**Slim bus servo for small robot joints**

**Who and why**
- Builders of small humanoids, hands and arms need a strong joint actuator narrower than a standard hobby servo.
- Several share one data line, and each reports its own angle.

**Output**
- 0.37 N m continuous: 0.75 kg on a 50 mm horn.
- 1.47 N m peak for up to 1 s, at 7.4 V.
- About 68 rpm unloaded at 7.4 V.
- Turns without end; absolute angle at power-on, in steps of 0.1° or finer.
- Backlash at most 1°.

**Fits existing parts**
- Two bracket halves close round the body and leave a 36.5 x 15.5 mm opening.
- Four M3 screws on 42.5 x 7.5 mm. The output axis is on the centre line, 15.25 mm inward from the nearer screw pair.
- Standard 25-tooth horns, 5.95 mm, with an M3 centre screw.
- Supply 5 to 8.4 V; half-duplex TTL bus up to 1 Mbit/s; 150 mm lead with a keyed three-way plug at 2.5 mm pitch.

**Limits**
- At most 54 mm long overall, 23 mm deep below the mounting face and 16 mm high above it.
- At most 45 g.
- Indoors, dry, 0 to 40 °C.
- Range colours: black and bright red, which must not chip.

**Business**
- 3,000 a year.
- Factory cost aim: 40 euros.

**Shop and suppliers**
- We mill, turn, hob, grind, press, mould plastics and assemble boards. Our hobs start at module 0.3, and we cannot lap bores under 3 mm.
- Regular suppliers cast, sinter, stamp, mould rubber, heat-treat, plate and anodise. Motors, bearings, magnets and connectors are catalogue or made-to-order items.

The designer's answer:

**What the joint has to carry**

The hard numbers are 1.47 N m and 68 rpm from a body that fits a 36.5 x 15.5 mm opening, closed round it. I make the body 36 x 15 mm, which leaves 0.25 mm a side. With 0.8 mm walls, the room inside is 34.4 x 13.4 mm. A 12 mm motor is about the largest that stands upright in it.

A coreless motor, 12 x 13.5 mm, with a 2.8 ohm winding turns at 27,500 rpm on 7.4 V. It gives 2.39 mN m per ampere, so at 7.4 / 2.8 = 2.64 A it stalls at 6.3 mN m. I estimate that a five-mesh spur train passes 0.71 of that, still to be tested. The peak then needs a ratio of at least 1.47 / (0.0063 x 0.71) = 329. The speed asks for about 27,500 / 68 = 404. I choose 405:1, which gives 67.9 rpm and about 1.8 N m at full stall current. The peak itself takes about 2.15 A.

**Folding 405:1 into 17 mm**

Five meshes, 28/8, 33/9, 30/12, 33/9 and 31/9, make 405.2. With every gear on its own shaft in a row, the centres add up to 5.3 + 3 x 6.2 + 7.9 = 31.8 mm. The bracket fixes the output 12 mm from one end of the body, so the motor's centre can stand only about 17 mm from it.

I therefore stack four compound gears on two axes. Even then, a straight row of 7.9 + 6.2 + 5.3 = 19.4 mm would push the motor's bore 1.5 mm through the end wall. The axes zigzag instead, and shallow scallops in the side walls clear the wheels by 0.15 mm.

The train lies above a deck. The motor hangs under one end of it, and the control board lies beside the motor, under the output. A board below the motor would add its own height to the 20 mm under the ears.

**Teeth that match their load**

The first four meshes use module 0.3, our finest hob. The last uses 0.4 and a 4 mm face. At the peak its teeth press with 1.47 N m / 5.62 mm = 262 N. At the pitch point that is 0.418 x √(262 x 206,000 / (4 x 0.55)), about 2,070 MPa. I estimate 2,290 MPa at the worst point, close to what a case-hardened flank stands statically. The last three meshes are therefore 16MnCr5, case-hardened.

The two fast meshes carry under 15 N. The cost aim settles them: bronze pinions and brass wheels need no heat treatment. All are hobbed. In each compound gear the wheel's toothed hole sits on the shortened teeth of its pinion, so the teeth carry the torque. Brass wheels are pressed on; hardened ones slip on with 0.02 mm play and are bonded, which spares grinding them.

**Bushes for the train, balls for the output**

The third and fourth pinions are cut on their own shafts. The first and second idle on the lower journals of those shafts, so there are no loose pins. A ball bearing for a 1.5 mm shaft is 4 mm across, and the rib that carries the front shaft is 4.1 mm wide. Turned phosphor-bronze bushes fit, with a 2.5 mm seat there, and save four bearings of cost. Their flanges take the thrust. Each stack has 0.15 mm of end play.

The output takes the horn's side load and runs in two ball bearings, 6 x 12 x 3 and 5 x 8 x 2 mm. From the teeth alone the upper one carries 262 x 8.4 / 12.55 = 175 N at the peak. With the horn's load added, a 10 mm bearing would have a static safety of only 0.8 to 0.95, depending on the horn, so I take the next size for a 6 mm shaft, 12 mm across. Beside it, a 3.6 mm seat for the main shaft's bush would leave 7.9 - 6 - 1.8 = 0.1 mm of metal. The upper main bush is therefore as slim as the lower one, with a 3 mm seat, which leaves 7.9 - 6 - 1.5 = 0.4 mm. The bearing stands 0.65 mm above the output wheel, where the fourth pinion's teeth cannot touch it.

**A case in three layers**

Moulded plastic would be cheaper, but the wall beside the wheels is only about 0.65 mm and the bearing seats carry up to 175 N from the teeth alone. Die casting suits the shape, but casting alloys do not take a bright red dye, and paint would chip. All three parts are milled from 6061-T6 and anodised: black top, red middle, black bottom.

Each part is cut from two sides. The deck's gear seats are all cut from above in one clamping, which holds their centre distances. Lips 3 mm high on the deck enter the top case before any journal meets its bush. The ears are 1.8 mm thick; at the peak each end holds 1.47 N m / 42.5 mm = 35 N.

Four M1.6 x 20 screws run from the bottom cover into the top case. Their heads stand 0.3 mm proud, and the servo rests on them.

**Angle, board and lead**

A potentiometer has a dead sector and wears. A diametrically magnetised disc, 4 x 1.5 mm, turns over a 12-bit Hall chip instead and gives 360 / 4096 = 0.088° over the whole turn. A turned brass carrier holds it on the end of the output shaft.

The FR4 board is 0.8 mm thick and hangs on two posts. It carries the controller, the motor bridge and the inlet. The controller limits current and cuts back a stall after 2 s, because 2.15² x 2.8 = 13 W is too much heat for this motor to hold.

The three-core lead leaves through a moulded rubber grommet, trapped across the lower seam. Two short wires feed the motor, and no wire crosses a moving joint. A die-cut polyester film covers the tray under the solder joints.

**Building it upside down**

1. The top case lies on its face and takes its bushes and the upper bearing.
2. The output gear goes in with its magnet, then gears 4, 3, 2 and 1, greased, then the lower bearing.
3. The middle case, already carrying its bushes and the motor, comes down over the shafts.
4. Board, grommet and bottom cover follow, then the four screws.

For service, the same screws free the cover and expose the board. The middle case then lifts off with motor and board, and the train is open.

**Check against the brief**

- 0.37 N m continuous: to be tested for heat. The load is a quarter of the peak, and the winding turns 0.54² x 2.8 = 0.8 W into heat. The last mesh's flanks see 2,290 x √(0.37 / 1.47) = 1,150 MPa, under the 1,500 MPa or so that case-hardened steel endures.
- 1.47 N m peak: to be tested. By estimate the motor reaches it, and the teeth do with about 5% to spare in flank pressure. The upper bearing has 292 / 218 N = 1.34 times the static rating of a 10 mm one, which puts its lowest static safety at 0.8 x 1.34 = 1.07. That is little to spare, and repeated stalls may still dent its races, so a sample has to stall at 1.47 N m, 1 s at a time, without dents.
- About 68 rpm: to be tested. The ratio gives 67.9 rpm at the motor's no-load speed; the drag of the greased train may take a little off.
- Endless turning, absolute angle at power-on and 0.1° steps: met, no stop, a magnet on the output shaft itself and 0.088°.
- 1° backlash: to be tested. The last mesh gives 0.025 / 6.12 rad = 0.23° and all the teeth about 0.4°; I estimate 0.25° more from the journals.
- Opening, screw pattern and axis position: met, 36 x 15 mm body, holes on 42.5 x 7.5 mm, axis at 15.25 mm.
- Horn: met, 25 teeth, 5.95 mm, M3.
- Length, depth, height: met, 48.4 mm over the ears, 20.3 mm below the mounting face with the screw heads, 14.9 mm above it.
- 45 g: met, 39.9 g.
- Supply and bus: to be tested on the board. Lead and plug: met, 150 mm, keyed, three ways at 2.5 mm.
- Indoors and dry: met without seals. The temperature range is to be tested.
- Colours: met, dyed anodising.
- 40 euros at 3,000 a year: not costed; the bought parts and the machining time, above all of the three milled case parts, have to be added up before release. Bronze bushes, unhardened fast gears and unground bonded wheels serve it.

There are other weak spots. No clutch protects the train, so a blow on the horn reaches the teeth. How hard a blow they stand is still to be worked out; if it is too little, the horn needs a slipping hub. The second pinion's hardened bore cannot be lapped here, so it runs with 0.04 mm play; a running trial must show that its meshes stay free and the bore doesn't wear wider.

design.py (build123d, millimetres) builds the pieces and their assembly, and ends with product, the parts list, where each made piece names the folder of its shop programs. Its other words: bodies: what moves as one, the first standing still; joins: how the copies of a body hold; joints: a tree, each at 0 in the pose drawn; couples: gears, screws, belts and cables; cables: drawn only; order: each copy with the way it comes from, and how far; show: about six seconds of the product at work; yearly: how many are made in a year; spec: the ratings, loads, sizes and flows of such a product; drives: what moves each axis; tools: tool points with their payload; tolerances: datums, sizes and fits that matter, by piece.

FILE: design.py
"""Slim serial bus servo, 36 x 15 x 30.2: coreless motor, 405:1 spur train, magnetic encoder, aluminium case."""
from collections import namedtuple
from math import acos, cos, degrees, pi, radians, sin, tan

from build123d import *


def polar(radius, angle, about=(0, 0)):
    return (about[0] + radius * cos(radians(angle)), about[1] + radius * sin(radians(angle)))


# Case. Heights count from the underside of the bottom cover, which is the datum of all three case parts.
LENGTH, WIDTH, HEIGHT = 36, 15, 30.2
LOWER_SEAM, UPPER_SEAM = 4, 17.1
CORNER_R, TOP_CHAMFER, BOTTOM_CHAMFER = 1, 0.3, 0.2
BOSS_D, BOSS_H, SHAFT_HOLE_D = 12.5, 0.3, 6.3
OUTPUT_AT = (-6, 0)
WALL, ROOF = 0.8, 1
ROOM_R, POCKET_R = 6.3, 1.6  # the rooms' ends pass the corner screws; least inside corner
DECK_LIP_H, COVER_LIP_H, LIP_PLAY = 3, 0.8, 0.03  # locating lips; the deck's enter the top case before any journal meets its bush
LEAD_IN, SMALL_LEAD_IN = 0.3, 0.15  # the small one is on both parts of a short fit
ROOM_L, ROOM_W = LENGTH - 2 * WALL, WIDTH - 2 * WALL
LIP_X = ROOM_L / 2 - ROOM_R

# Ears: the mounting face, four open holes for M3 screws or rubber bushes on 42.5 x 7.5
EAR_SPAN, EAR_Z, EAR_T, EAR_ROOT_R = 48.4, 20, 1.8, 0.3
EAR_HOLES, EAR_HOLE_D, EAR_SLOT_W = (42.5, 7.5), 3.9, 1.8

# Screws, all M1.6, put in with thread locker
SCREW_D, SCREW_PITCH, SCREW_CLEAR_D = 1.6, 0.35, 1.7
CASE_SCREWS, HEAD_D, HEAD_H = (33, 12), 2.4, 1
RELIEF_R, RELIEF_H = 1.35, 0.7
CASE_SCREW_L, MOTOR_SCREW_L, BOARD_SCREW_L = 20, 3, 4
PAN_D, PAN_H = 3.2, 1.3  # ISO 7045
CASE_TAP_DEPTH, BOARD_TAP_DEPTH = 5.4, 4.8  # full diameter of the tap drill
FOOT = HEAD_H - RELIEF_H  # the servo stands on its screw heads

# Gear train, 28/8 x 33/9 x 30/12 x 33/9 x 31/9 = 405.2, from the motor to the output
Mesh = namedtuple("Mesh", "module pinion wheel centres pinion_tip_d face backlash")
MESHES = (
    Mesh(0.3, 8, 28, 5.3, 3.2, 0.8, 0.04),
    Mesh(0.3, 9, 33, 6.2, 3.5, 1, 0.04),
    Mesh(0.3, 12, 30, 6.2, 4.4, 0.9, 0.04),
    Mesh(0.3, 9, 33, 6.2, 3.5, 2.1, 0.03),
    Mesh(0.4, 9, 31, 7.9, 4.7, 4, 0.025),  # at stall 2290 MPa on the flanks, at rated torque 1150
)
PRESSURE_ANGLE, SHIFT = 25, 0.5  # pinions are shifted out and topped; wheels are shifted in as far as the centres ask
FACES = [mesh.face for mesh in MESHES]
WHEEL_GAP, END_PLAY, TIP_ROOM, TOOTH_CHAMFER = 0.3, 0.15, 0.15, 0.1  # the six lengths in a stack stray by 0.1 together
HUB_H, END_BEVEL = 0.1, 0.2  # a pinion stands proud of its wheel, and its teeth are bevelled back, so that only plain ends touch
# A wheel's toothed hole sits on its pinion's shortened teeth: the brass wheels are pressed on, the hardened ones slip on and are bonded
SEAT_FITS, SEAT_FLANK_PLAY = (-0.03, -0.035, 0.02, 0.02), 0.01
Teeth = namedtuple("Teeth", "module count shift thinning root_d tip_d")


def involute(angle):
    return tan(angle) - angle


def pinion_teeth(mesh):
    return Teeth(mesh.module, mesh.pinion, SHIFT, mesh.backlash / 2, mesh.module * (mesh.pinion + 2 * SHIFT - 2.5), mesh.pinion_tip_d)


def wheel_teeth(mesh):
    alpha, half_sum = radians(PRESSURE_ANGLE), (mesh.pinion + mesh.wheel) / 2
    working_angle = acos(mesh.module * half_sum * cos(alpha) / mesh.centres)
    shift = half_sum * (involute(working_angle) - involute(alpha)) / tan(alpha) - SHIFT
    tip_d = 2 * mesh.centres - pinion_teeth(mesh).root_d - mesh.module / 2
    return Teeth(mesh.module, mesh.wheel, shift, mesh.backlash / 2, mesh.module * (mesh.wheel + 2 * shift - 2.5), tip_d)


MOTOR_TEETH, *PINION_TEETH = [pinion_teeth(mesh) for mesh in MESHES]
*WHEEL_TEETH, OUTPUT_TEETH = [wheel_teeth(mesh) for mesh in MESHES]

# Pinions 3 and 4 are cut on their shafts, whose ground journals run in bronze bushes; gears 1 and 2 idle on the lower journals
FRONT_BORE_D, MAIN_BORE_D, JOURNAL_PLAY, JOURNAL_FILLET = 1.3, 2.2, 0.012, 0.2
# The idlers' bores leave room for the press of the wheel; the hardened one, which no machine here can lap, also for the quench
IDLER_BORES = (FRONT_BORE_D + 0.02, MAIN_BORE_D + 0.03)
JOURNAL_ENDS = {2: (14.5, 24.2), 3: (15.4, 28.2)}  # heights, by stage
BUSH_FLANGE_H, BUSH_TIGHT, REAMER_ROOM = 0.2, 0.025, 0.5

# The axes zigzag, so that each wheel just clears a side wall
MESH_ANGLES = (-12.5, 38.5, -31)
MAIN_AT = polar(MESHES[4].centres, MESH_ANGLES[0], OUTPUT_AT)  # gears 2 and 4
FRONT_AT = polar(MESHES[3].centres, MESH_ANGLES[1], MAIN_AT)  # gears 1 and 3
MOTOR_AT = polar(MESHES[0].centres, MESH_ANGLES[2], FRONT_AT)
GEAR_AT = (FRONT_AT, MAIN_AT, FRONT_AT, MAIN_AT)

# Levels of the train, from the floor of the deck's recess
RECESS_Z, RECESS_LOBE_W = 15.7, 4.4
WHEEL_Z = [RECESS_Z + BUSH_FLANGE_H + HUB_H + sum(FACES[:k]) + k * WHEEL_GAP for k in range(5)]
GEAR_Z = [z - HUB_H for z in WHEEL_Z[:4]]
PINION_L = [FACES[k] + FACES[k + 1] + 2 * WHEEL_GAP for k in range(4)]
RIB_Z, CEILING_Z = (GEAR_Z[k] + PINION_L[k] + END_PLAY + BUSH_FLANGE_H for k in (2, 3))
STEP_Z = WHEEL_Z[1] - WHEEL_GAP
STEPS = ((MAIN_AT, WHEEL_TEETH[1].tip_d + 2 * TIP_ROOM), (OUTPUT_AT, 9.6))  # under wheel 2, and round the mouth of the bearing seat
RIB_W, DECK_Z, MOTOR_DECK_T = 4.1, 13.6, 1.4

# The bushes are pressed into reamed seats on a mandrel that sizes their bores, down to their flanges, which are the thrust faces
Bush = namedtuple("Bush", "at mouth into bore seat_d length flange_d flange_h")
LOWER_FRONT_BUSH = Bush(FRONT_AT, RECESS_Z, -1, FRONT_BORE_D, 2.5, 1.3, 3.2, BUSH_FLANGE_H)
UPPER_FRONT_BUSH = Bush(FRONT_AT, RIB_Z, 1, FRONT_BORE_D, 2.5, 2, 3.2, BUSH_FLANGE_H)
LOWER_MAIN_BUSH = Bush(MAIN_AT, RECESS_Z, -1, MAIN_BORE_D, 3, 2, 3.6, GEAR_Z[1] - RECESS_Z)  # its tall head carries the journal close under gear 2
UPPER_MAIN_BUSH = Bush(MAIN_AT, CEILING_Z, 1, MAIN_BORE_D, 3, 1.5, 3.6, BUSH_FLANGE_H)  # slim, so that the upper bearing passes its flange
DECK_BUSHES, TOP_BUSHES = (LOWER_FRONT_BUSH, LOWER_MAIN_BUSH), (UPPER_FRONT_BUSH, UPPER_MAIN_BUSH)

# Motor: 12 mm coreless, on a pilot and two screws
MOTOR_D, MOTOR_L, MOTOR_BORE_D, MOTOR_SHAFT_D = 12, 13.5, 12.1, 1
PILOT_D, PILOT_H, MOTOR_SCREW_R, MOTOR_THREAD_L = 3.5, 0.8, 3.75, 2.5
TAB_Y, TAB_REACH, TAB_Z, TAB_W, TAB_T = 1.2, 6.8, 0.7, 0.9, 0.3
MOTOR_PINION_L, MOTOR_PINION_TIGHT, SCREW_RECESS_W = 1.6, 0.015, 3.8  # ductile bronze, which stretches onto the shaft without splitting
MOTOR_PINION_BORE_D = MOTOR_SHAFT_D - MOTOR_PINION_TIGHT
MOTOR_PINION_BORE_BAND = (0, 0.005)  # the press alone carries the motor's torque, on a shaft ground to h6
MOTOR_Z = RECESS_Z - MOTOR_DECK_T
MOTOR_FLOOR_Z = MOTOR_Z - MOTOR_L - 0.2  # a shallow well in the bottom cover
MOTOR_PINION_Z = WHEEL_Z[0] + (FACES[0] - MOTOR_PINION_L) / 2
MOTOR_SCREW_ANGLE = MESH_ANGLES[2] + 90
MOTOR_SCREWS = [polar(side * MOTOR_SCREW_R, MOTOR_SCREW_ANGLE, MOTOR_AT) for side in (1, -1)]

# Output. The standard 25T horn spline, 5.95 across, tapped M3 for the horn screw.
SPLINE_TEETH, SPLINE_D, SPLINE_ROOT_D, SPLINE_LAND = 25, 5.95, 5.3, 0.1
SPLINE_TOP, SPLINE_CHAMFER = 34.9, (0.4, 0.6)
HORN_SCREW_D, HORN_PITCH, HORN_SINK_D = 3, 0.5, 3.4
HORN_HOLE_DEPTH, HORN_THREAD_L = 6.5, 5.5
UPPER_BEARING, LOWER_BEARING = (6, 12, 3), (5, 8, 2)  # MR126 and MR85: bore, outside, width
UPPER_SHOULDER_D, SHOULDER_H, SHANK_D, SHANK_FILLET = 7, 0.65, 5, 0.5  # the shoulder holds the upper bearing clear of pinion 4
COLLAR_D, COLLAR_H = 5.5, 0.3  # stands on the lower bearing, and passes wheels 2 and 4 on its way in
SPLINE_Z, NECK_D, NECK_L = 30.4, 4.7, 1.1  # the spline's punches run out, and drop their chips, in a groove inside the boss
UNDERCUT, UNDERCUT_L, OUTPUT_END_PLAY = 0.2, 0.5, 0.1  # reliefs at the ground journals
RING_T, RACEWAY_W, RACEWAY_DEPTH, BALL_PLAY = 0.5, 0.7, 0.15, 0.02  # inside both bearings
RING_RELIEF, RING_RELIEF_H = 1.4, 0.15  # a seat's shoulder is this much smaller, and touches the outer ring only
UPPER_BEARING_Z = WHEEL_Z[4] + FACES[4] + SHOULDER_H
LOWER_BEARING_Z, SHAFT_END_Z = 14.6, 14.3
COLLAR_Z = LOWER_BEARING_Z + LOWER_BEARING[2]
UPPER_SEAT_Z = UPPER_BEARING_Z + UPPER_BEARING[2] + OUTPUT_END_PLAY
NECK_Z = SPLINE_Z - NECK_L

# Encoder magnet and its carrier, which passes the lower bearing, so that the output gear lifts out whole
MAGNET_D, MAGNET_H, MAGNET_POCKET_D = 4, 1.5, 4.05
CARRIER_D, CARRIER_H, SPIGOT_D, SPIGOT_L, SPIGOT_HOLE_D, SPIGOT_HOLE_L = 4.9, 2.5, 1.94, 2.5, 2, 3.6

# Control board, beside the motor, its encoder chip 1 under the magnet
BOARD_Z, BOARD_T, BOARD_PLAY = 9.2, 0.8, 0.2
BOARD_ROOM_END, POST_D = 4.3, 3.4
COVER_LIP_END = BOARD_ROOM_END - POCKET_R
BOARD_SCREWS = [(-9.5, -4.3), (2, 4.3)]
LEAD_PADS = [(-12, y) for y in (-1.7, 0, 1.7)]  # ground, supply, data
MOTOR_PADS = [(2, MOTOR_AT[1] + side * TAB_Y) for side in (1, -1)]
BOARD_HOLE_D, LEAD_HOLE_D, MOTOR_HOLE_D = 1.9, 0.8, 0.6
FILM_T, FILM_END, FILM_R = 0.2, 5, 0.5  # it ends at the motor

# Lead and grommet
CORE_D, MOTOR_WIRE_D, LEAD_Z = 1.1, 0.7, 3.3
NOSE, NOSE_TIP, NOSE_L, NOSE_R = (5.1, 2.9), (4.9, 2.7), 2, 0.8  # width, height
FLANGE, FLANGE_T, FLANGE_R, GROMMET_EDGE_R = (5.9, 3.8), 0.8, 0.7, 0.3
GROMMET_NECK, NOTCH, GROMMET_INSIDE = (4.9, 2.7), (4.7, 2.4), 2.2  # the notch squeezes the rubber by a sixth onto the lead
PLUG, PLUG_PITCH, PLUG_RIB_H = (7.8, 9.9, 3.9), 2.5, 0.6  # 5264 housing, three ways at 2.5
PLUG_CORE_Z = (PLUG[2] - PLUG_RIB_H) / 2
PLUG_AT, PLUG_HEADING = (-90, 0), 0
LEAD_WAY = [(-31, -2.5, 2.3, 200), (-38, -7, 2.1, 220), (-45, -14, 2, 225), (-56, -25, 1.8, 225), (-85, -38, 0.6, 180), (-108, -18, 0.6, 90)]

ON_BASE = (Align.CENTER, Align.CENTER, Align.MIN)
UNDER = (Align.CENTER, Align.CENTER, Align.MAX)


def level(z):
    return Plane.XY.offset(z)


def corners(pattern):
    return [(sx * pattern[0] / 2, sy * pattern[1] / 2) for sx, sy in ((1, 1), (-1, 1), (-1, -1), (1, -1))]


# Outlines of the case


def outline(length=LENGTH):
    with BuildSketch() as plan:
        RectangleRounded(length, WIDTH, CORNER_R)
    return plan.sketch


def room(inset=0):
    with BuildSketch() as plan:
        RectangleRounded(ROOM_L - 2 * inset, ROOM_W - 2 * inset, ROOM_R - inset)
    return plan.sketch


def bay(wall_x, side, inset=0):
    """The part of the room on one side (+1 or -1) of a cross wall."""
    x = wall_x + side * inset
    with BuildSketch() as plan:
        RectangleRounded(ROOM_L - 2 * inset, ROOM_W - 2 * inset, ROOM_R - inset)
        with Locations((x + side * LENGTH / 2, 0)):
            Rectangle(LENGTH, LENGTH, mode=Mode.INTERSECT)
        fillet(plan.vertices().filter_by(lambda v: abs(v.X - x) < 1e-6), POCKET_R - inset)
    return plan.sketch


def gear_room():
    """The room at the wheels' level, with a shallow scallop in each side wall."""
    with BuildSketch() as plan:
        add(room())
        for k in (2, 3):
            with Locations(GEAR_AT[k]):
                Circle(WHEEL_TEETH[k].tip_d / 2 + TIP_ROOM)
    return plan.sketch


def output_bay():
    return bay(FRONT_AT[0] - RIB_W / 2, -1)


def motor_bay():
    return bay(FRONT_AT[0] + RIB_W / 2, 1)


def board_room(inset=0):
    return bay(BOARD_ROOM_END, -1, inset)


def room_between_posts():
    """Above the board: one post stands on the front wall, the other in the back corner."""
    (x1, y1), (x2, y2), r = *BOARD_SCREWS, POST_D / 2
    with BuildSketch() as plan:
        add(board_room())
        with Locations((x1, y1 - WIDTH / 2)):
            SlotCenterToCenter(WIDTH, POST_D, rotation=90, mode=Mode.SUBTRACT)
        with Locations((x2 - r, y2 - r)):
            RectangleRounded(WIDTH, WIDTH, r, align=Align.MIN, mode=Mode.SUBTRACT)
        roots = [(x1 - r, -ROOM_W / 2), (x1 + r, -ROOM_W / 2), (x2 - r, ROOM_W / 2), (BOARD_ROOM_END, y2 - r)]
        fillet([plan.vertices().sort_by_distance((*root, 0))[0] for root in roots], POCKET_R)
    return plan.sketch


def deck_step():
    with BuildSketch() as plan:
        for at, diameter in STEPS:
            with Locations(at):
                Circle(diameter / 2)
    return plan.sketch


def deck_recess():
    """Room for wheel 1, the head of the main bush, the motor pinion and the heads of the motor screws."""
    with BuildSketch() as plan:
        with Locations(FRONT_AT):
            Circle(WHEEL_TEETH[0].tip_d / 2 + TIP_ROOM)
        with Locations(polar(MESHES[3].centres / 2, MESH_ANGLES[1], MAIN_AT)):
            SlotCenterToCenter(MESHES[3].centres, RECESS_LOBE_W, rotation=MESH_ANGLES[1])
        with Locations(MOTOR_AT):
            SlotCenterToCenter(2 * MOTOR_SCREW_R, SCREW_RECESS_W, rotation=MOTOR_SCREW_ANGLE)
    return plan.sketch


def deck_lips():
    with BuildSketch() as plan:
        add(room(LIP_PLAY))
        add(room(LIP_PLAY + WALL), mode=Mode.SUBTRACT)
        Rectangle(2 * LIP_X, WIDTH, mode=Mode.SUBTRACT)
    return plan.sketch


def cover_lips():
    with BuildSketch() as plan:
        with Locations(((COVER_LIP_END - LIP_X) / 2, 0)):
            Rectangle(COVER_LIP_END + LIP_X, ROOM_W - 2 * LIP_PLAY)
        Rectangle(LENGTH, ROOM_W - 2 * (LIP_PLAY + WALL), mode=Mode.SUBTRACT)
    return plan.sketch


def cover_pocket(inset=0):
    with BuildSketch() as plan:
        with Locations(((MOTOR_AT[0] - ROOM_L / 2) / 2, 0)):
            SlotOverall(MOTOR_AT[0] + ROOM_L / 2 - 2 * inset, ROOM_W - 2 * (LIP_PLAY + WALL + inset))
        with Locations(MOTOR_AT):
            Circle(MOTOR_BORE_D / 2 - inset)
    return plan.sketch


def notch():
    """The grommet's way through the end wall, across the lower seam."""
    with BuildPart() as cut:
        with Locations((-LENGTH / 2, 0, LEAD_Z)):
            Box(2 * GROMMET_INSIDE, *NOTCH)
    return cut.part


def lead_in(at, diameter, z, into, size=LEAD_IN):
    """The cone that chamfers a bore's mouth; into is +1 where the bore runs up from z."""
    with BuildPart() as cone:
        with Locations(Plane((*at, z), z_dir=(0, 0, into))):
            Cone(diameter / 2 + size, diameter / 2, size, align=ON_BASE)
    return cone.part


def bush_seat(bush):
    with BuildPart() as seat:
        with Locations(Plane((*bush.at, bush.mouth), z_dir=(0, 0, bush.into))):
            Cylinder(bush.seat_d / 2, bush.length + REAMER_ROOM, align=ON_BASE)
        add(lead_in(bush.at, bush.seat_d, bush.mouth, bush.into, SMALL_LEAD_IN))
    return seat.part


# Case parts


def make_top_case():
    with BuildPart() as case:
        with BuildSketch(level(UPPER_SEAM)):
            add(outline())
        extrude(amount=HEIGHT - UPPER_SEAM)
        chamfer(case.edges().group_by(Axis.Z)[-1], TOP_CHAMFER)
        # Ears, flush with both sides, with a fillet at the root
        with BuildSketch(level(EAR_Z)):
            Rectangle(EAR_SPAN, 2 * WIDTH)
        extrude(amount=EAR_T)
        fillet(case.faces().filter_by_position(Axis.Z, EAR_Z + EAR_T - 0.01, EAR_Z + EAR_T + 0.01)[0].inner_wires()[0].edges(), EAR_ROOT_R)
        extrude(outline(EAR_SPAN), amount=HEIGHT, mode=Mode.INTERSECT)
        with BuildSketch(level(EAR_Z)):
            with Locations(corners(EAR_HOLES)):
                Circle(EAR_HOLE_D / 2)
            with Locations(corners((EAR_SPAN, EAR_HOLES[1]))):
                Rectangle(EAR_SPAN - EAR_HOLES[0], EAR_SLOT_W)
        extrude(amount=EAR_T, mode=Mode.SUBTRACT)
        with Locations((*OUTPUT_AT, HEIGHT)):
            Cylinder(BOSS_D / 2, BOSS_H, align=ON_BASE)
        # Gear room; a cross rib comes down to carry the front bush
        for plan, top in ((gear_room(), RIB_Z), (output_bay(), CEILING_Z), (motor_bay(), HEIGHT - ROOF)):
            with BuildSketch(level(UPPER_SEAM)):
                add(plan)
            extrude(amount=top - UPPER_SEAM, mode=Mode.SUBTRACT)
        # Bearing seat, its relief and the shaft's hole
        for diameter, top in ((UPPER_BEARING[1], UPPER_SEAT_Z), (UPPER_BEARING[1] - RING_RELIEF, UPPER_SEAT_Z + RING_RELIEF_H), (SHAFT_HOLE_D, HEIGHT + BOSS_H)):
            with Locations((*OUTPUT_AT, CEILING_Z)):
                Cylinder(diameter / 2, top - CEILING_Z, align=ON_BASE, mode=Mode.SUBTRACT)
        add(lead_in(OUTPUT_AT, UPPER_BEARING[1], CEILING_Z, 1, SMALL_LEAD_IN), mode=Mode.SUBTRACT)
        # Blind seats of the bushes
        for bush in TOP_BUSHES:
            add(bush_seat(bush), mode=Mode.SUBTRACT)
        # Tapped corners
        with Locations([(*at, UPPER_SEAM) for at in corners(CASE_SCREWS)]):
            Cylinder(SCREW_D / 2, CASE_TAP_DEPTH, align=ON_BASE, mode=Mode.SUBTRACT)
    return case.part


def make_middle_case():
    with BuildPart() as case:
        with BuildSketch(level(LOWER_SEAM)):
            add(outline())
        extrude(amount=UPPER_SEAM - LOWER_SEAM)
        # The deck: lips that centre the top case, the recess and the seats
        with BuildSketch(level(UPPER_SEAM)):
            add(deck_lips())
        extrude(amount=DECK_LIP_H)
        chamfer(case.edges().group_by(Axis.Z)[-1], LEAD_IN)
        for plan, floor in ((deck_step(), STEP_Z), (deck_recess(), RECESS_Z)):
            with BuildSketch(level(floor)):
                add(plan)
            extrude(amount=UPPER_SEAM - floor, mode=Mode.SUBTRACT)
        for at, diameter, mouth, floor in (
            (OUTPUT_AT, LOWER_BEARING[1], STEP_Z, LOWER_BEARING_Z),
            (MOTOR_AT, PILOT_D, RECESS_Z, MOTOR_Z),
            (OUTPUT_AT, LOWER_BEARING[1] - RING_RELIEF, LOWER_BEARING_Z, DECK_Z),
            *((at, SCREW_CLEAR_D, RECESS_Z, MOTOR_Z) for at in MOTOR_SCREWS),
            *((at, SCREW_CLEAR_D, UPPER_SEAM, LOWER_SEAM) for at in corners(CASE_SCREWS)),
        ):
            with Locations((*at, floor)):
                Cylinder(diameter / 2, mouth - floor, align=ON_BASE, mode=Mode.SUBTRACT)
        add(lead_in(OUTPUT_AT, LOWER_BEARING[1], STEP_Z, -1), mode=Mode.SUBTRACT)
        # The seats of the bushes are reamed right through the deck; each bush hangs on its flange, clear of motor and board
        for bush in DECK_BUSHES:
            add(bush_seat(bush), mode=Mode.SUBTRACT)
        # From below: the motor's bore and the board's room with two tapped posts
        with Locations((*MOTOR_AT, LOWER_SEAM)):
            Cylinder(MOTOR_BORE_D / 2, MOTOR_Z - LOWER_SEAM, align=ON_BASE, mode=Mode.SUBTRACT)
        add(lead_in(MOTOR_AT, MOTOR_BORE_D, LOWER_SEAM, 1), mode=Mode.SUBTRACT)
        add(lead_in(MOTOR_AT, PILOT_D, MOTOR_Z, 1, SMALL_LEAD_IN), mode=Mode.SUBTRACT)
        for plan, top in ((board_room(), BOARD_Z + BOARD_T), (room_between_posts(), DECK_Z)):
            with BuildSketch(level(LOWER_SEAM)):
                add(plan)
            extrude(amount=top - LOWER_SEAM, mode=Mode.SUBTRACT)
        with Locations([(*at, BOARD_Z + BOARD_T) for at in BOARD_SCREWS]):
            Cylinder(SCREW_D / 2, BOARD_TAP_DEPTH, align=ON_BASE, mode=Mode.SUBTRACT)
        add(notch(), mode=Mode.SUBTRACT)
    return case.part


def corner_reliefs():
    with BuildSketch() as plan:
        with Locations(corners((CASE_SCREWS[0] + 2 * RELIEF_R, CASE_SCREWS[1] + 2 * RELIEF_R))):
            RectangleRounded(4 * RELIEF_R, 4 * RELIEF_R, RELIEF_R)
    return plan.sketch


def make_bottom_cover():
    with BuildPart() as cover:
        extrude(outline(), amount=LOWER_SEAM)
        chamfer(cover.edges().group_by(Axis.Z)[0], BOTTOM_CHAMFER)
        extrude(corner_reliefs(), amount=RELIEF_H, mode=Mode.SUBTRACT)
        with Locations(corners(CASE_SCREWS)):
            Cylinder(SCREW_CLEAR_D / 2, LOWER_SEAM, align=ON_BASE, mode=Mode.SUBTRACT)
        # Two lips that enter the middle case, and the tray between them
        with BuildSketch(level(LOWER_SEAM)):
            add(cover_lips())
        extrude(amount=COVER_LIP_H)
        chamfer(cover.edges().group_by(Axis.Z)[-1], LEAD_IN)
        with Locations((*MOTOR_AT, MOTOR_FLOOR_Z)):
            Cylinder(MOTOR_BORE_D / 2, LOWER_SEAM, align=ON_BASE, mode=Mode.SUBTRACT)
        with BuildSketch(level(WALL)):
            add(cover_pocket())
        extrude(amount=LOWER_SEAM - WALL, mode=Mode.SUBTRACT)
        add(notch(), mode=Mode.SUBTRACT)
    return cover.part


# Gears


def tooth_half_angle(teeth, radius):
    """Half the angle that an involute tooth spans at this radius; radial under the base circle."""
    alpha, pitch_r = radians(PRESSURE_ANGLE), teeth.module * teeth.count / 2
    roll = acos(min(1, pitch_r * cos(alpha) / radius))
    thickness = teeth.module * (pi / 2 + 2 * teeth.shift * tan(alpha)) - teeth.thinning
    return degrees(thickness / (2 * pitch_r) + involute(alpha) - involute(roll))


def tooth_gaps(teeth):
    """The gaps, with round roots, of a spur gear that has a tooth on +X."""
    root_r, out_r = teeth.root_d / 2, teeth.tip_d / 2 + 0.02
    start_r = max(teeth.module * teeth.count / 2 * cos(radians(PRESSURE_ANGLE)), root_r + teeth.module / 3)
    flank = [polar(r, 180 / teeth.count - tooth_half_angle(teeth, r)) for r in (start_r, (2 * start_r + out_r) / 3, out_r)]
    with BuildSketch() as gap:
        with BuildLine():
            TangentArc((root_r, 0), flank[0], tangent=(0, 1))
            ThreePointArc(*flank)
            Line(flank[-1], (out_r + teeth.module, 0))
            mirror(about=Plane.XZ)
        make_face()
    with BuildSketch() as gaps:
        with PolarLocations(0, teeth.count, 180 / teeth.count):
            add(gap.sketch)
    return gaps.sketch


def seat_d(stage):
    """Over the shortened teeth on which a pinion's wheel sits."""
    teeth = PINION_TEETH[stage]
    return teeth.module * (teeth.count + 2 * SHIFT)


def seat_hole_d(stage):
    """Between the teeth of a wheel's hole; a drill's size."""
    teeth = PINION_TEETH[stage]
    return 0.05 * round((teeth.root_d + 0.7 * teeth.module) / 0.05)


def seat_mouth_d(stage):
    """A cone points the teeth of a wheel's hole, and leads the pinion in."""
    return seat_d(stage) + 0.1


def toothed_hole(stage):
    """Corners of a wheel's hole, which drives the shortened teeth of its pinion."""
    teeth = PINION_TEETH[stage]
    inner_r, tip_r = seat_hole_d(stage) / 2 + 0.04, (seat_d(stage) + SEAT_FITS[stage]) / 2
    flank = [(r, tooth_half_angle(teeth, r) + degrees(SEAT_FLANK_PLAY / r)) for r in (inner_r, (inner_r + tip_r) / 2, tip_r)]
    tooth = [*((r, -a) for r, a in flank), (tip_r, 0), *flank[::-1]]
    return [polar(r, a + k * 360 / teeth.count) for k in range(teeth.count) for r, a in tooth]


def turned(profile):
    """The half section through points (diameter, height), ready to revolve about Z."""
    with BuildSketch(Plane.XZ) as section:
        Polygon(*[(d / 2, z) for d, z in profile], align=None)
    return section.sketch


def bored(profile, bore):
    """The half section of a ring whose bore has a lead-in at its top."""
    length = profile[-1][1]
    return turned([(bore, 0), *profile, (bore + 2 * SMALL_LEAD_IN, length), (bore, length - SMALL_LEAD_IN)])


def pinion_blank(stage):
    teeth, length, shoulder = PINION_TEETH[stage], PINION_L[stage], HUB_H + FACES[stage]
    hub_d, seat = teeth.root_d - 0.1, seat_d(stage)
    return [(hub_d, 0), (seat, END_BEVEL), (seat, shoulder), (teeth.tip_d, shoulder), (teeth.tip_d, length - END_BEVEL), (hub_d, length)]


def journal_d(stage):
    return DECK_BUSHES[stage % 2].bore - JOURNAL_PLAY


def shaft_blank(stage):
    """A pinion between its two journals; the origin is on its lower shoulder."""
    d, c = journal_d(stage), SMALL_LEAD_IN if stage == 2 else LEAD_IN
    low, high = (z - GEAR_Z[stage] for z in JOURNAL_ENDS[stage])
    return [(d - 2 * c, low), (d, low + c), (d, 0), *pinion_blank(stage), (d, PINION_L[stage]), (d, high - c), (d - 2 * c, high)]


def idler_pinion(stage):
    with BuildPart() as gear:
        revolve(bored(pinion_blank(stage), IDLER_BORES[stage]), Axis.Z)
        extrude(tooth_gaps(PINION_TEETH[stage]), amount=PINION_L[stage], dir=(0, 0, 1), mode=Mode.SUBTRACT)
    return gear.part


def pinion_shaft(stage):
    blank = shaft_blank(stage)
    with BuildPart() as gear:
        revolve(turned([(0, blank[0][1]), *blank, (0, blank[-1][1])]), Axis.Z)
        fillet([gear.edges().sort_by_distance((0, journal_d(stage) / 2, z))[0] for z in (0, PINION_L[stage])], JOURNAL_FILLET)
        extrude(tooth_gaps(PINION_TEETH[stage]), amount=PINION_L[stage], dir=(0, 0, 1), mode=Mode.SUBTRACT)
    return gear.part


def wheel(stage):
    teeth, face, hole_d = WHEEL_TEETH[stage], FACES[stage], seat_hole_d(stage)
    with BuildPart() as gear:
        Cylinder(teeth.tip_d / 2, face, align=ON_BASE)
        extrude(tooth_gaps(teeth), amount=face, dir=(0, 0, 1), mode=Mode.SUBTRACT)
        with BuildSketch():
            Polygon(*toothed_hole(stage), align=None)
        extrude(amount=face, mode=Mode.SUBTRACT)
        add(lead_in((0, 0), hole_d, face, -1, (seat_mouth_d(stage) - hole_d) / 2), mode=Mode.SUBTRACT)
    return gear.part


def make_first_pinion():
    return idler_pinion(0)


def make_second_pinion():
    return idler_pinion(1)


def make_third_pinion():
    return pinion_shaft(2)


def make_fourth_pinion():
    return pinion_shaft(3)


def make_brass_wheel():
    return wheel(0)


def make_second_brass_wheel():
    return wheel(1)


def make_third_wheel():
    return wheel(2)


def make_fourth_wheel():
    return wheel(3)


def motor_pinion_blank():
    tip_d, length = MOTOR_TEETH.tip_d, MOTOR_PINION_L
    return [(tip_d - 2 * END_BEVEL, 0), (tip_d, END_BEVEL), (tip_d, length - END_BEVEL), (tip_d - 2 * END_BEVEL, length)]


def make_motor_pinion():
    bore = MOTOR_PINION_BORE_D
    with BuildPart() as gear:
        revolve(turned([(bore, SMALL_LEAD_IN), (bore + 2 * SMALL_LEAD_IN, 0), *motor_pinion_blank(), (bore, MOTOR_PINION_L)]), Axis.Z)
        extrude(tooth_gaps(MOTOR_TEETH), amount=MOTOR_PINION_L, dir=(0, 0, 1), mode=Mode.SUBTRACT)
    return gear.part


def bush_blank(bush):
    """From the end of the shank up to the flange."""
    d, top = bush.seat_d + BUSH_TIGHT, bush.length + bush.flange_h
    return [(d - SMALL_LEAD_IN, 0), (d, SMALL_LEAD_IN), (d, bush.length), (bush.flange_d, bush.length), (bush.flange_d, top)]


def flanged_bush(bush):
    with BuildPart() as sleeve:
        revolve(bored(bush_blank(bush), bush.bore), Axis.Z)
    return sleeve.part


def make_lower_front_bush():
    return flanged_bush(LOWER_FRONT_BUSH)


def make_upper_front_bush():
    return flanged_bush(UPPER_FRONT_BUSH)


def make_lower_main_bush():
    return flanged_bush(LOWER_MAIN_BUSH)


def make_upper_main_bush():
    return flanged_bush(UPPER_MAIN_BUSH)


def output_blank():
    """From the shaft's lower end up; the piece's origin is the middle of the wheel's underside."""
    low, up, tip_d, c = LOWER_BEARING[0], UPPER_BEARING[0], OUTPUT_TEETH.tip_d, TOOTH_CHAMFER
    wheel_z, wheel_top = WHEEL_Z[4], WHEEL_Z[4] + FACES[4]
    profile = [
        (low - 2 * LEAD_IN, SHAFT_END_Z), (low, SHAFT_END_Z + LEAD_IN), (low, COLLAR_Z - UNDERCUT_L), (low - UNDERCUT, COLLAR_Z - UNDERCUT_L), (low - UNDERCUT, COLLAR_Z),
        (COLLAR_D, COLLAR_Z), (COLLAR_D, COLLAR_Z + COLLAR_H), (SHANK_D, COLLAR_Z + 2 * COLLAR_H), (SHANK_D, wheel_z),
        (tip_d - 2 * c, wheel_z), (tip_d, wheel_z + c), (tip_d, wheel_top - c), (tip_d - 2 * c, wheel_top),
        (UPPER_SHOULDER_D + 2 * SHOULDER_H, wheel_top), (UPPER_SHOULDER_D, UPPER_BEARING_Z),
        (up - UNDERCUT, UPPER_BEARING_Z), (up - UNDERCUT, UPPER_BEARING_Z + UNDERCUT_L), (up, UPPER_BEARING_Z + UNDERCUT_L), (up, NECK_Z),
        (NECK_D, NECK_Z), (NECK_D, SPLINE_Z), (SPLINE_D, SPLINE_Z),
        (SPLINE_D, SPLINE_TOP - SPLINE_CHAMFER[1]), (SPLINE_D - 2 * SPLINE_CHAMFER[0], SPLINE_TOP),
    ]
    return [(d, z - wheel_z) for d, z in profile]


def spline_groove():
    """One vee between two teeth, on +X: (radius, angle) from tip to tip."""
    tip, root = 180 / SPLINE_TEETH - degrees(SPLINE_LAND / SPLINE_D), degrees(SPLINE_LAND / SPLINE_ROOT_D)
    out_r = SPLINE_D / 2 + 0.01
    return [(out_r, -tip), (SPLINE_ROOT_D / 2, -root), (SPLINE_ROOT_D / 2, root), (out_r, tip)]


def make_output_gear():
    blank = output_blank()
    bottom, top = blank[0][1], blank[-1][1]
    with BuildPart() as gear:
        revolve(turned([(0, bottom), *blank, (0, top)]), Axis.Z)
        fillet(gear.edges().filter_by(GeomType.CIRCLE).sort_by_distance((SHANK_D / 2, 0, 0))[0], SHANK_FILLET)
        extrude(tooth_gaps(OUTPUT_TEETH), amount=FACES[4], dir=(0, 0, 1), mode=Mode.SUBTRACT)
        with BuildSketch(level(SPLINE_Z - WHEEL_Z[4])):
            with PolarLocations(0, SPLINE_TEETH):
                Polygon(*[polar(*corner) for corner in spline_groove()[::-1]], (SPLINE_D, 0), align=None)
        extrude(amount=SPLINE_TOP - SPLINE_Z, mode=Mode.SUBTRACT)
        with Locations((0, 0, top)):
            CounterSinkHole(HORN_SCREW_D / 2, HORN_SINK_D / 2, HORN_HOLE_DEPTH, 90)
        with Locations(Plane((0, 0, bottom), z_dir=(0, 0, -1))):
            CounterSinkHole(SPIGOT_HOLE_D / 2, SPIGOT_HOLE_D / 2 + LEAD_IN, SPIGOT_HOLE_L, 90)
    return gear.part


def carrier_blank():
    c, top = TOOTH_CHAMFER, CARRIER_H + SPIGOT_L
    return [(CARRIER_D - 2 * c, 0), (CARRIER_D, c), (CARRIER_D, CARRIER_H), (SPIGOT_D, CARRIER_H), (SPIGOT_D, top - LEAD_IN), (SPIGOT_D - 2 * LEAD_IN, top)]


def make_magnet_carrier():
    with BuildPart() as carrier:
        revolve(turned([(0, 0), *carrier_blank(), (0, CARRIER_H + SPIGOT_L)]), Axis.Z)
        Cylinder(MAGNET_POCKET_D / 2, MAGNET_H, align=ON_BASE, mode=Mode.SUBTRACT)
    return carrier.part


# Electrics


def make_control_board():
    with BuildPart() as board:
        with BuildSketch():
            add(board_room(BOARD_PLAY))
            for places, diameter in ((BOARD_SCREWS, BOARD_HOLE_D), (LEAD_PADS, LEAD_HOLE_D), (MOTOR_PADS, MOTOR_HOLE_D)):
                with Locations(places):
                    Circle(diameter / 2, mode=Mode.SUBTRACT)
        extrude(amount=BOARD_T)
    return board.part


def film_outline():
    with BuildSketch() as plan:
        add(cover_pocket(BOARD_PLAY))
        with Locations((FILM_END + LENGTH / 2, 0)):
            Rectangle(LENGTH, LENGTH, mode=Mode.SUBTRACT)
        fillet(plan.vertices().group_by(Axis.X)[-1], FILM_R)
    return plan.sketch


def make_insulator():
    with BuildPart() as film:
        extrude(film_outline(), amount=FILM_T)
    return film.part


def lead_slot():
    with BuildSketch(Plane.YZ) as slot:
        SlotOverall(3 * CORE_D, CORE_D)
    return slot.sketch


def grommet_body():
    """Its origin is on the case's end face, in the middle of the lead."""
    with BuildPart() as grommet:
        # The inner flange follows the round end of the cover's tray
        with BuildSketch(Plane.YZ):
            RectangleRounded(*FLANGE, FLANGE_R)
        extrude(amount=GROMMET_INSIDE)
        with BuildSketch():
            with Locations((LENGTH / 2, 0)):
                add(cover_pocket())
        extrude(amount=FLANGE[1], both=True, mode=Mode.INTERSECT)
        Box(GROMMET_INSIDE, *GROMMET_NECK, align=(Align.MIN, Align.CENTER, Align.CENTER))
        with BuildSketch(Plane.YZ):
            RectangleRounded(*FLANGE, FLANGE_R)
        extrude(amount=-FLANGE_T)
        fillet(grommet.edges().group_by(Axis.X)[0], GROMMET_EDGE_R)  # the outer flange is a round bead
        for size, x in ((NOSE, -FLANGE_T), (NOSE_TIP, -FLANGE_T - NOSE_L)):
            with BuildSketch(Plane.YZ.offset(x)):
                RectangleRounded(*size, NOSE_R)
        loft()
        fillet(grommet.edges().group_by(Axis.X)[0], GROMMET_EDGE_R)
    return grommet.part


def make_grommet():
    with BuildPart() as grommet:
        add(grommet_body())
        extrude(lead_slot(), amount=WIDTH, both=True, mode=Mode.SUBTRACT)
    return grommet.part


# Bought parts


def make_motor_stator():
    """Can, flange, central magnet and brush cap; the origin is on the mounting face."""
    bore, can, rear = MOTOR_SHAFT_D + 0.04, MOTOR_D - 1.4, -MOTOR_L
    with BuildPart() as stator:
        revolve(turned([(bore, PILOT_H), (PILOT_D - 0.3, PILOT_H), (PILOT_D - 0.02, PILOT_H - 0.15), (PILOT_D - 0.02, 0), (MOTOR_D - 0.6, 0), (MOTOR_D, -0.3),
                        (MOTOR_D, rear + 0.3), (MOTOR_D - 0.6, rear), (3, rear), (3, rear + 0.2), (bore, rear + 0.2), (bore, rear + 1.2), (can, rear + 1.2),
                        (can, -3), (8.8, -3), (8.8, rear + 3.4), (bore, rear + 3.4)]), Axis.Z)
        with PolarLocations(MOTOR_SCREW_R, 2, MOTOR_SCREW_ANGLE):
            Cylinder(SCREW_D / 2, MOTOR_THREAD_L, align=UNDER, mode=Mode.SUBTRACT)
        with Locations([(-TAB_REACH, side * TAB_Y, rear + TAB_Z) for side in (1, -1)]):
            Box(1.5, TAB_W, TAB_T, align=(Align.MIN, Align.CENTER, Align.CENTER))  # solder tabs
    return stator.part


def make_motor_rotor():
    """Shaft, commutator and the self-supporting cup winding."""
    tip, rear, shaft = MOTOR_PINION_Z + MOTOR_PINION_L - MOTOR_Z, -MOTOR_L, MOTOR_SHAFT_D
    with BuildPart() as rotor:
        revolve(turned([(0, tip), (shaft - 0.2, tip), (shaft, tip - 0.1), (shaft, rear + 3.35), (3, rear + 3.35), (3, rear + 3.1), (9.1, rear + 3.1), (9.1, -3.3), (10.3, -3.3),
                        (10.3, rear + 2.4), (2.4, rear + 2.4), (2.4, rear + 1.25), (shaft, rear + 1.25), (shaft, rear + 0.3), (0, rear + 0.3)]), Axis.Z)
    return rotor.part


def inner_ring(size):
    bore, _, width = size
    with BuildPart() as ring:
        Cylinder(bore / 2 + RING_T, width, align=ON_BASE)
        Hole(bore / 2)
        chamfer(ring.edges().filter_by(GeomType.CIRCLE).group_by(SortBy.RADIUS)[0], 0.1)
        with BuildSketch(Plane.XZ):
            with Locations((bore / 2 + RING_T, width / 2)):
                Rectangle(2 * RACEWAY_DEPTH, RACEWAY_W)
        revolve(axis=Axis.Z, mode=Mode.SUBTRACT)
    return ring.part


def outer_ring(size):
    bore, outside, width = size
    race, band, c = outside - 1.1, bore + 2 * (RING_T + BALL_PLAY), 0.15
    ball, low, high = band - 2 * RACEWAY_DEPTH, (width - RACEWAY_W) / 2 + BALL_PLAY, (width + RACEWAY_W) / 2 - BALL_PLAY
    with BuildPart() as ring:
        revolve(turned([(band, 0.3), (race, 0.3), (race, 0), (outside - 2 * c, 0), (outside, c), (outside, width - c), (outside - 2 * c, width),
                        (race, width), (race, width - 0.3), (band, width - 0.3), (band, high), (ball, high), (ball, low), (band, low)]), Axis.Z)
    return ring.part


def make_encoder_magnet():
    with BuildPart() as magnet:
        Cylinder(MAGNET_D / 2, MAGNET_H, align=ON_BASE)
        chamfer(magnet.edges().filter_by(GeomType.CIRCLE), SMALL_LEAD_IN)
    return magnet.part


def pan_screw(length, head_d=PAN_D, head_h=PAN_H):
    with BuildPart() as screw:
        Cylinder(head_d / 2, head_h, align=ON_BASE)
        fillet(screw.edges().sort_by(Axis.Z)[-1], head_h / 2)
        Cylinder(SCREW_D / 2, length, align=UNDER)
        chamfer(screw.edges().sort_by(Axis.Z)[0], 0.2)
        for plane in (Plane.XZ, Plane.YZ):  # cross recess
            with BuildSketch(plane):
                with Locations((0, head_h)):
                    Trapezoid(0.55 * head_d, 0.7 * head_h, 65, rotation=180, align=(Align.CENTER, Align.MIN))
            extrude(amount=0.17, both=True, mode=Mode.SUBTRACT)
    return screw.part


def make_plug():
    """The cores enter at x = 0; two ribs key it."""
    length, width, height = PLUG
    with BuildPart() as plug:
        Box(length, width, height - PLUG_RIB_H, align=(Align.MIN, Align.CENTER, Align.MIN))
        chamfer(plug.edges().group_by(Axis.X)[-1], 0.3)
        with Locations([(0, side * PLUG_PITCH * 1.5, 0) for side in (1, -1)]):
            Box(length - 1.5, 0.8, height, align=(Align.MIN, Align.CENTER, Align.MIN))
        for x, depth, size in ((0, 3, 1.8), (length, -3, 1)):
            with BuildSketch(Plane.YZ.offset(x)):
                with Locations([(k * PLUG_PITCH, PLUG_CORE_Z) for k in (-1, 0, 1)]):
                    Rectangle(size, size)
            extrude(amount=depth, mode=Mode.SUBTRACT)
    return plug.part


# Placing


def point(at, z):
    return [at[0], at[1], z + FOOT]


def place(at=(0, 0), z=0, turn=0, flip=False):
    return Location(point(at, z), (180 * flip, 0, turn))


def seated(bush):
    return place(bush.at, bush.mouth + bush.into * bush.length, flip=bush.into > 0)


def meshed(turn, mesh, toward):
    """The angle of the pinion that lies in the direction toward from a wheel that stands at turn."""
    return (toward + 180 - 180 / mesh.pinion + (toward - turn) * mesh.wheel / mesh.pinion) % 360

GEAR_TURN = [0, 0, 0, meshed(0, MESHES[4], MESH_ANGLES[0])]
for k in (2, 1, 0):
    GEAR_TURN[k] = meshed(GEAR_TURN[k + 1], MESHES[k + 1], MESH_ANGLES[1] + 180 * (k % 2))
MOTOR_TURN = meshed(GEAR_TURN[0], MESHES[0], MESH_ANGLES[2])
CARRIER_Z = SHAFT_END_Z - CARRIER_H

if __name__ == "__main__":
    case_screw, motor_screw, board_screw = pan_screw(CASE_SCREW_L, HEAD_D, HEAD_H), pan_screw(MOTOR_SCREW_L), pan_screw(BOARD_SCREW_L)
    assembly = Compound(children=[
        place() * make_middle_case(),  # Middle case-1
        place() * make_top_case(),  # Top case-1
        place() * make_bottom_cover(),  # Bottom cover-1
        *[place(at, RELIEF_H, flip=True) * case_screw for at in corners(CASE_SCREWS)],  # Case screw
        place(MOTOR_AT, MOTOR_Z) * make_motor_stator(),  # Motor stator-1
        place(MOTOR_AT, MOTOR_Z) * make_motor_rotor(),  # Motor rotor-1
        *[place(at, RECESS_Z) * motor_screw for at in MOTOR_SCREWS],  # Motor screw
        place(MOTOR_AT, MOTOR_PINION_Z, MOTOR_TURN) * make_motor_pinion(),  # Motor pinion-1
        seated(LOWER_FRONT_BUSH) * make_lower_front_bush(),  # Lower front bush-1
        seated(UPPER_FRONT_BUSH) * make_upper_front_bush(),  # Upper front bush-1
        seated(LOWER_MAIN_BUSH) * make_lower_main_bush(),  # Lower main bush-1
        seated(UPPER_MAIN_BUSH) * make_upper_main_bush(),  # Upper main bush-1
        place(GEAR_AT[0], GEAR_Z[0], GEAR_TURN[0]) * make_first_pinion(),  # First pinion-1
        place(GEAR_AT[1], GEAR_Z[1], GEAR_TURN[1]) * make_second_pinion(),  # Second pinion-1
        place(GEAR_AT[2], GEAR_Z[2], GEAR_TURN[2]) * make_third_pinion(),  # Third pinion-1
        place(GEAR_AT[3], GEAR_Z[3], GEAR_TURN[3]) * make_fourth_pinion(),  # Fourth pinion-1
        place(GEAR_AT[0], WHEEL_Z[0], GEAR_TURN[0]) * make_brass_wheel(),  # Brass wheel-1
        place(GEAR_AT[1], WHEEL_Z[1], GEAR_TURN[1]) * make_second_brass_wheel(),  # Second brass wheel-1
        place(GEAR_AT[2], WHEEL_Z[2], GEAR_TURN[2]) * make_third_wheel(),  # Third wheel-1
        place(GEAR_AT[3], WHEEL_Z[3], GEAR_TURN[3]) * make_fourth_wheel(),  # Fourth wheel-1
        place(OUTPUT_AT, WHEEL_Z[4]) * make_output_gear(),  # Output gear-1
        place(OUTPUT_AT, UPPER_BEARING_Z) * inner_ring(UPPER_BEARING),  # Upper bearing inner ring-1
        place(OUTPUT_AT, UPPER_BEARING_Z) * outer_ring(UPPER_BEARING),  # Upper bearing outer ring-1
        place(OUTPUT_AT, LOWER_BEARING_Z) * inner_ring(LOWER_BEARING),  # Lower bearing inner ring-1
        place(OUTPUT_AT, LOWER_BEARING_Z) * outer_ring(LOWER_BEARING),  # Lower bearing outer ring-1
        place(OUTPUT_AT, CARRIER_Z) * make_magnet_carrier(),  # Magnet carrier-1
        place(OUTPUT_AT, CARRIER_Z) * make_encoder_magnet(),  # Encoder magnet-1
        place(z=BOARD_Z) * make_control_board(),  # Control board-1
        *[place(at, BOARD_Z, flip=True) * board_screw for at in BOARD_SCREWS],  # Board screw
        place(z=WALL) * make_insulator(),  # Insulator-1
        place((-LENGTH / 2, 0), LEAD_Z) * make_grommet(),  # Grommet-1
        Location(PLUG_AT, PLUG_HEADING) * make_plug(),  # Plug-1
    ])

UP, DOWN, MINUS_X = [0, 0, 1], [0, 0, -1], [-1, 0, 0]


def lead_core(k):
    """Core k (-1, 0, 1) of the 150 lead: from its pad on the board, through the grommet, to the plug; the white one is data."""
    y, pad = k * CORE_D, LEAD_PADS[k + 1]  # the cores are one bonded ribbon, with a bead of adhesive behind the grommet
    way = [
        (point(pad, BOARD_Z), DOWN),
        (point((-LENGTH / 2 + GROMMET_INSIDE, y), LEAD_Z), MINUS_X),
        (point((-LENGTH / 2 - FLANGE_T - NOSE_L, y), LEAD_Z), MINUS_X),
        *[([*polar(y, heading - 90, at), z], [*polar(1, heading), 0]) for *at, z, heading in LEAD_WAY],
        ([*polar(k * PLUG_PITCH, PLUG_HEADING - 90, PLUG_AT), PLUG_CORE_Z], [*polar(1, PLUG_HEADING), 0]),
    ]
    return {"d": CORE_D, "finish": "white plastic" if k == 1 else "black plastic", "through": [["case", at, heading] for at, heading in way]}


def motor_wire(pad, colour):
    tab = point((MOTOR_AT[0] - TAB_REACH, pad[1]), MOTOR_Z - MOTOR_L + TAB_Z)
    bend = [pad[0], pad[1], tab[2] + tab[0] - pad[0]]
    return {"d": MOTOR_WIRE_D, "finish": f"{colour} plastic", "through": [["case", tab, MINUS_X], ["case", bend, UP], ["case", point(pad, BOARD_Z), UP]]}


def made(folder, material, finish):
    return {"folder": folder, "material": material, "finish": finish}


def hinge(name, at, z):
    return {"name": name, "type": "hinge", "on": "case", "moves": name, "at": point(at, z), "axis": UP}


def put(copies, way, travel):
    return {"put": copies, "from": way, "travel": travel}


ALUMINIUM, GEAR_STEEL, BRASS, BRONZE = "aluminium 6061-T6", "case-hardening steel 16MnCr5", "brass C360", "phosphor bronze"
MOTOR = "coreless DC motor 12 x 13.5, 7.4 V, 2.8 ohm, 27500 rpm, 2.6 A at stall"  # ordered to this length and winding
PINIONS = ["First pinion-1", "Second pinion-1", "Third pinion-1", "Fourth pinion-1"]
WHEELS = ["Brass wheel-1", "Second brass wheel-1", "Third wheel-1", "Fourth wheel-1"]
GEARS = ["gear 1", "gear 2", "gear 3", "gear 4"]
UPPER_BUSHES, LOWER_BUSHES = ([f"{end} front bush-1", f"{end} main bush-1"] for end in ("Upper", "Lower"))
UPPER_RINGS = ["Upper bearing inner ring-1", "Upper bearing outer ring-1"]
LOWER_RINGS = ["Lower bearing inner ring-1", "Lower bearing outer ring-1"]

product = {
    "name": "Slim serial bus servo HLS3612M",
    "yearly": 3000,
    "pieces": {
        "Top case": made("top_case", ALUMINIUM, "#16191f anodised aluminium"),
        "Middle case": made("middle_case", ALUMINIUM, "#dc1e37 anodised aluminium"),
        "Bottom cover": made("bottom_cover", ALUMINIUM, "#16191f anodised aluminium"),
        "Motor pinion": made("motor_pinion", BRONZE, "bronze"),
        "First pinion": made("first_pinion", BRONZE, "bronze"),
        "Second pinion": made("second_pinion", GEAR_STEEL, "steel"),
        "Third pinion": made("third_pinion", GEAR_STEEL, "steel"),
        "Fourth pinion": made("fourth_pinion", GEAR_STEEL, "steel"),
        "Brass wheel": made("brass_wheel", BRASS, "brass"),
        "Second brass wheel": made("second_brass_wheel", BRASS, "brass"),
        "Third wheel": made("third_wheel", GEAR_STEEL, "steel"),
        "Fourth wheel": made("fourth_wheel", GEAR_STEEL, "steel"),
        "Output gear": made("output_gear", GEAR_STEEL, "nickel"),
        "Lower front bush": made("lower_front_bush", BRONZE, "bronze"),
        "Upper front bush": made("upper_front_bush", BRONZE, "bronze"),
        "Lower main bush": made("lower_main_bush", BRONZE, "bronze"),
        "Upper main bush": made("upper_main_bush", BRONZE, "bronze"),
        "Magnet carrier": made("magnet_carrier", BRASS, "brass"),
        "Control board": made("control_board", "FR4", "green plastic"),
        "Insulator": made("insulator", "PET", "white plastic"),
        "Grommet": made("grommet", "rubber NBR", "black rubber"),
        "Motor stator": {"bought": MOTOR, "material": "steel", "finish": "nickel", "grams": 7,
                         "threads": [{"male": False, "d": SCREW_D, "pitch": SCREW_PITCH, "from": [*at, 0], "to": [*at, -MOTOR_THREAD_L]}
                                     for at in (polar(side * MOTOR_SCREW_R, MOTOR_SCREW_ANGLE) for side in (1, -1))]},
        "Motor rotor": {"bought": MOTOR, "material": "steel", "finish": "copper", "grams": 1.2},
        "Upper bearing inner ring": {"bought": "ball bearing MR126, 6 x 12 x 3", "material": "bearing steel 100Cr6", "finish": "steel", "grams": 0.2},
        "Upper bearing outer ring": {"bought": "ball bearing MR126, 6 x 12 x 3", "material": "bearing steel 100Cr6", "finish": "steel", "grams": 1.1},
        "Lower bearing inner ring": {"bought": "ball bearing MR85, 5 x 8 x 2", "material": "bearing steel 100Cr6", "finish": "steel", "grams": 0.1},
        "Lower bearing outer ring": {"bought": "ball bearing MR85, 5 x 8 x 2", "material": "bearing steel 100Cr6", "finish": "steel", "grams": 0.2},
        "Encoder magnet": {"bought": f"neodymium encoder magnet N35SH, disc {MAGNET_D} x {MAGNET_H}, diametrically magnetised, nickel plated",
                           "material": "neodymium", "finish": "nickel", "grams": 0.14},
        "Case screw": {"bought": f"precision screw M1.6 x {CASE_SCREW_L}, small pan head, cross recess, nickel plated", "material": "steel", "finish": "nickel", "grams": 0.3,
                       "threads": [{"male": True, "d": SCREW_D, "pitch": SCREW_PITCH, "from": [0, 0, 0], "to": [0, 0, -CASE_SCREW_L]}]},
        "Motor screw": {"bought": f"ISO7045 M1.6x{MOTOR_SCREW_L}"},
        "Board screw": {"bought": f"ISO7045 M1.6x{BOARD_SCREW_L}"},
        "Plug": {"bought": "plug 5264-3P with three crimp contacts, 3 A", "material": "PA6", "finish": "white plastic", "grams": 0.4},
    },
    "bodies": {
        "case": [],
        "output": ["Output gear-1", UPPER_RINGS[0], LOWER_RINGS[0], "Magnet carrier-1", "Encoder magnet-1"],
        **{name: [PINIONS[k], WHEELS[k]] for k, name in enumerate(GEARS)},
        "rotor": ["Motor rotor-1", "Motor pinion-1"],
    },
    "joins": [
        ["Motor pinion-1", "Motor rotor-1", "press"],
        # The toothed hole carries a wheel's torque; retaining compound fills the play of the two hardened ones
        *[[WHEELS[k], PINIONS[k], "press" if fit < 0 else "glue"] for k, fit in enumerate(SEAT_FITS)],
        *[[bush, "Top case-1", "press"] for bush in UPPER_BUSHES],
        *[[bush, "Middle case-1", "press"] for bush in LOWER_BUSHES],
        ["Magnet carrier-1", "Output gear-1", "glue"],  # retaining compound; it carries only the magnet
        ["Encoder magnet-1", "Magnet carrier-1", "glue"],
        ["Insulator-1", "Bottom cover-1", "glue"],  # the film is self-adhesive
    ],
    # The output has no stop: it turns all round, and the controller counts 7 turns each way.
    "joints": [
        hinge("output", OUTPUT_AT, WHEEL_Z[4]),
        *[hinge(name, GEAR_AT[k], WHEEL_Z[k]) for k, name in enumerate(GEARS)],
        hinge("rotor", MOTOR_AT, MOTOR_Z),
    ],
    "couples": [
        {"follows": follows, "drive": drive, "ratio": -mesh.wheel / mesh.pinion, "between": [pinion, mate]}
        for mesh, follows, drive, pinion, mate in zip(MESHES, ["rotor", *GEARS], [*GEARS, "output"], ["Motor pinion-1", *PINIONS], [*WHEELS, "Output gear-1"])
    ][::-1],
    "drives": [{"joint": "output", "by": ["Motor stator-1", "Motor rotor-1"], "rated": 0.37, "peak": 1.47, "speed": 408, "brake": False}],
    "tools": [{"on": "Output gear-1", "at": point(OUTPUT_AT, SPLINE_TOP), "payload_kg": 0.75}],  # it hangs on a horn 50 long, which the user fits
    # Rails: 5 to 8.4 V (7.4 nominal; 1.9 A at stall, 2.4 A at full duty) from the host, through the plug and the lead's two 24 AWG cores to J1,
    #   and on through the fuse F1 (3.5 A) to the clamp D2 and the bulk capacitor C3, which take up what the motor feeds back;
    #   3.3 V, 25 mA, from the regulator U3 for the controller U1 and the encoder U2.
    # Motor: the bridge Q1 to Q4 with its driver U4 (5 A; it drives, brakes and coasts; the controller limits the current, cuts back a stall
    #   after 2 s, and opens the low sides while the supply is under 4.6 V), through the shunt R1, J2 and two 26 AWG wires.
    # Encoder U2, current amplifier U5, supply divider and thermistor are on the board and go to U1 by tracks. Bus: the third core, half duplex, to U1.
    # There is no mechanical brake, fan or stop button: the host's emergency stop cuts the supply.
    "cables": [*[lead_core(k) for k in (-1, 0, 1)], motor_wire(MOTOR_PADS[0], "red"), motor_wire(MOTOR_PADS[1], "blue")],
    # It is built upside down in the top case, where each shaft stands in its bush and each idler drops onto its journal
    "order": [
        {"put": ["Top case-1"]},
        put(UPPER_BUSHES, DOWN, 14),
        put(UPPER_RINGS, DOWN, 14),
        {"group": "output", "steps": [{"put": ["Output gear-1"]}, put(["Magnet carrier-1"], DOWN, 4), put(["Encoder magnet-1"], DOWN, 4)]},
        put(["@output"], DOWN, 20),
        *[step for k in (3, 2, 1, 0) for step in (
            {"group": GEARS[k], "steps": [{"put": [PINIONS[k]]}, put([WHEELS[k]], DOWN, 8)]}, put([f"@{GEARS[k]}"], DOWN, 18))],
        put(LOWER_RINGS, DOWN, 7),
        {"group": "motor", "steps": [{"put": ["Motor stator-1", "Motor rotor-1"]}, put(["Motor pinion-1"], UP, 4)]},
        {"group": "middle", "steps": [{"put": ["Middle case-1"]}, put(LOWER_BUSHES, UP, 8), put(["@motor"], DOWN, 16), put(["Motor screw-1", "Motor screw-2"], UP, 9)]},
        put(["@middle"], DOWN, 12),
        # The board comes with its wires on, and with grommet and plug on the lead; the motor's tabs are soldered last
        put(["Control board-1"], DOWN, 14),
        put(["Board screw-1", "Board screw-2"], DOWN, 14),
        put(["Grommet-1"], DOWN, 8),
        put(["Plug-1"], UP, 8),
        {"group": "cover", "steps": [{"put": ["Bottom cover-1"]}, put(["Insulator-1"], UP, 6)]},
        put(["@cover"], DOWN, 8),
        put([f"Case screw-{k}" for k in range(1, 5)], DOWN, 23),
    ],
    "show": [
        {"move": {"output": 90}, "seconds": 1},
        {"move": {"output": -90}, "seconds": 1.5},
        {"move": {"output": 360}, "seconds": 2, "steady": True},
        {"move": {"output": 0}, "seconds": 1.5},
    ],
    "tolerances": {"Motor pinion": {"features": [{"at": [0, 0, MOTOR_PINION_L / 2], "size": list(MOTOR_PINION_BORE_BAND), "ra": 0.4}]}},
    "spec": {
        "grams": 39.9, "volts": 7.4, "watts": 14,
        "mates": [["Output gear-1", "M3"]],
        "loads": [{"joint": "output", "newton_metres": 1.47}],
    },
}
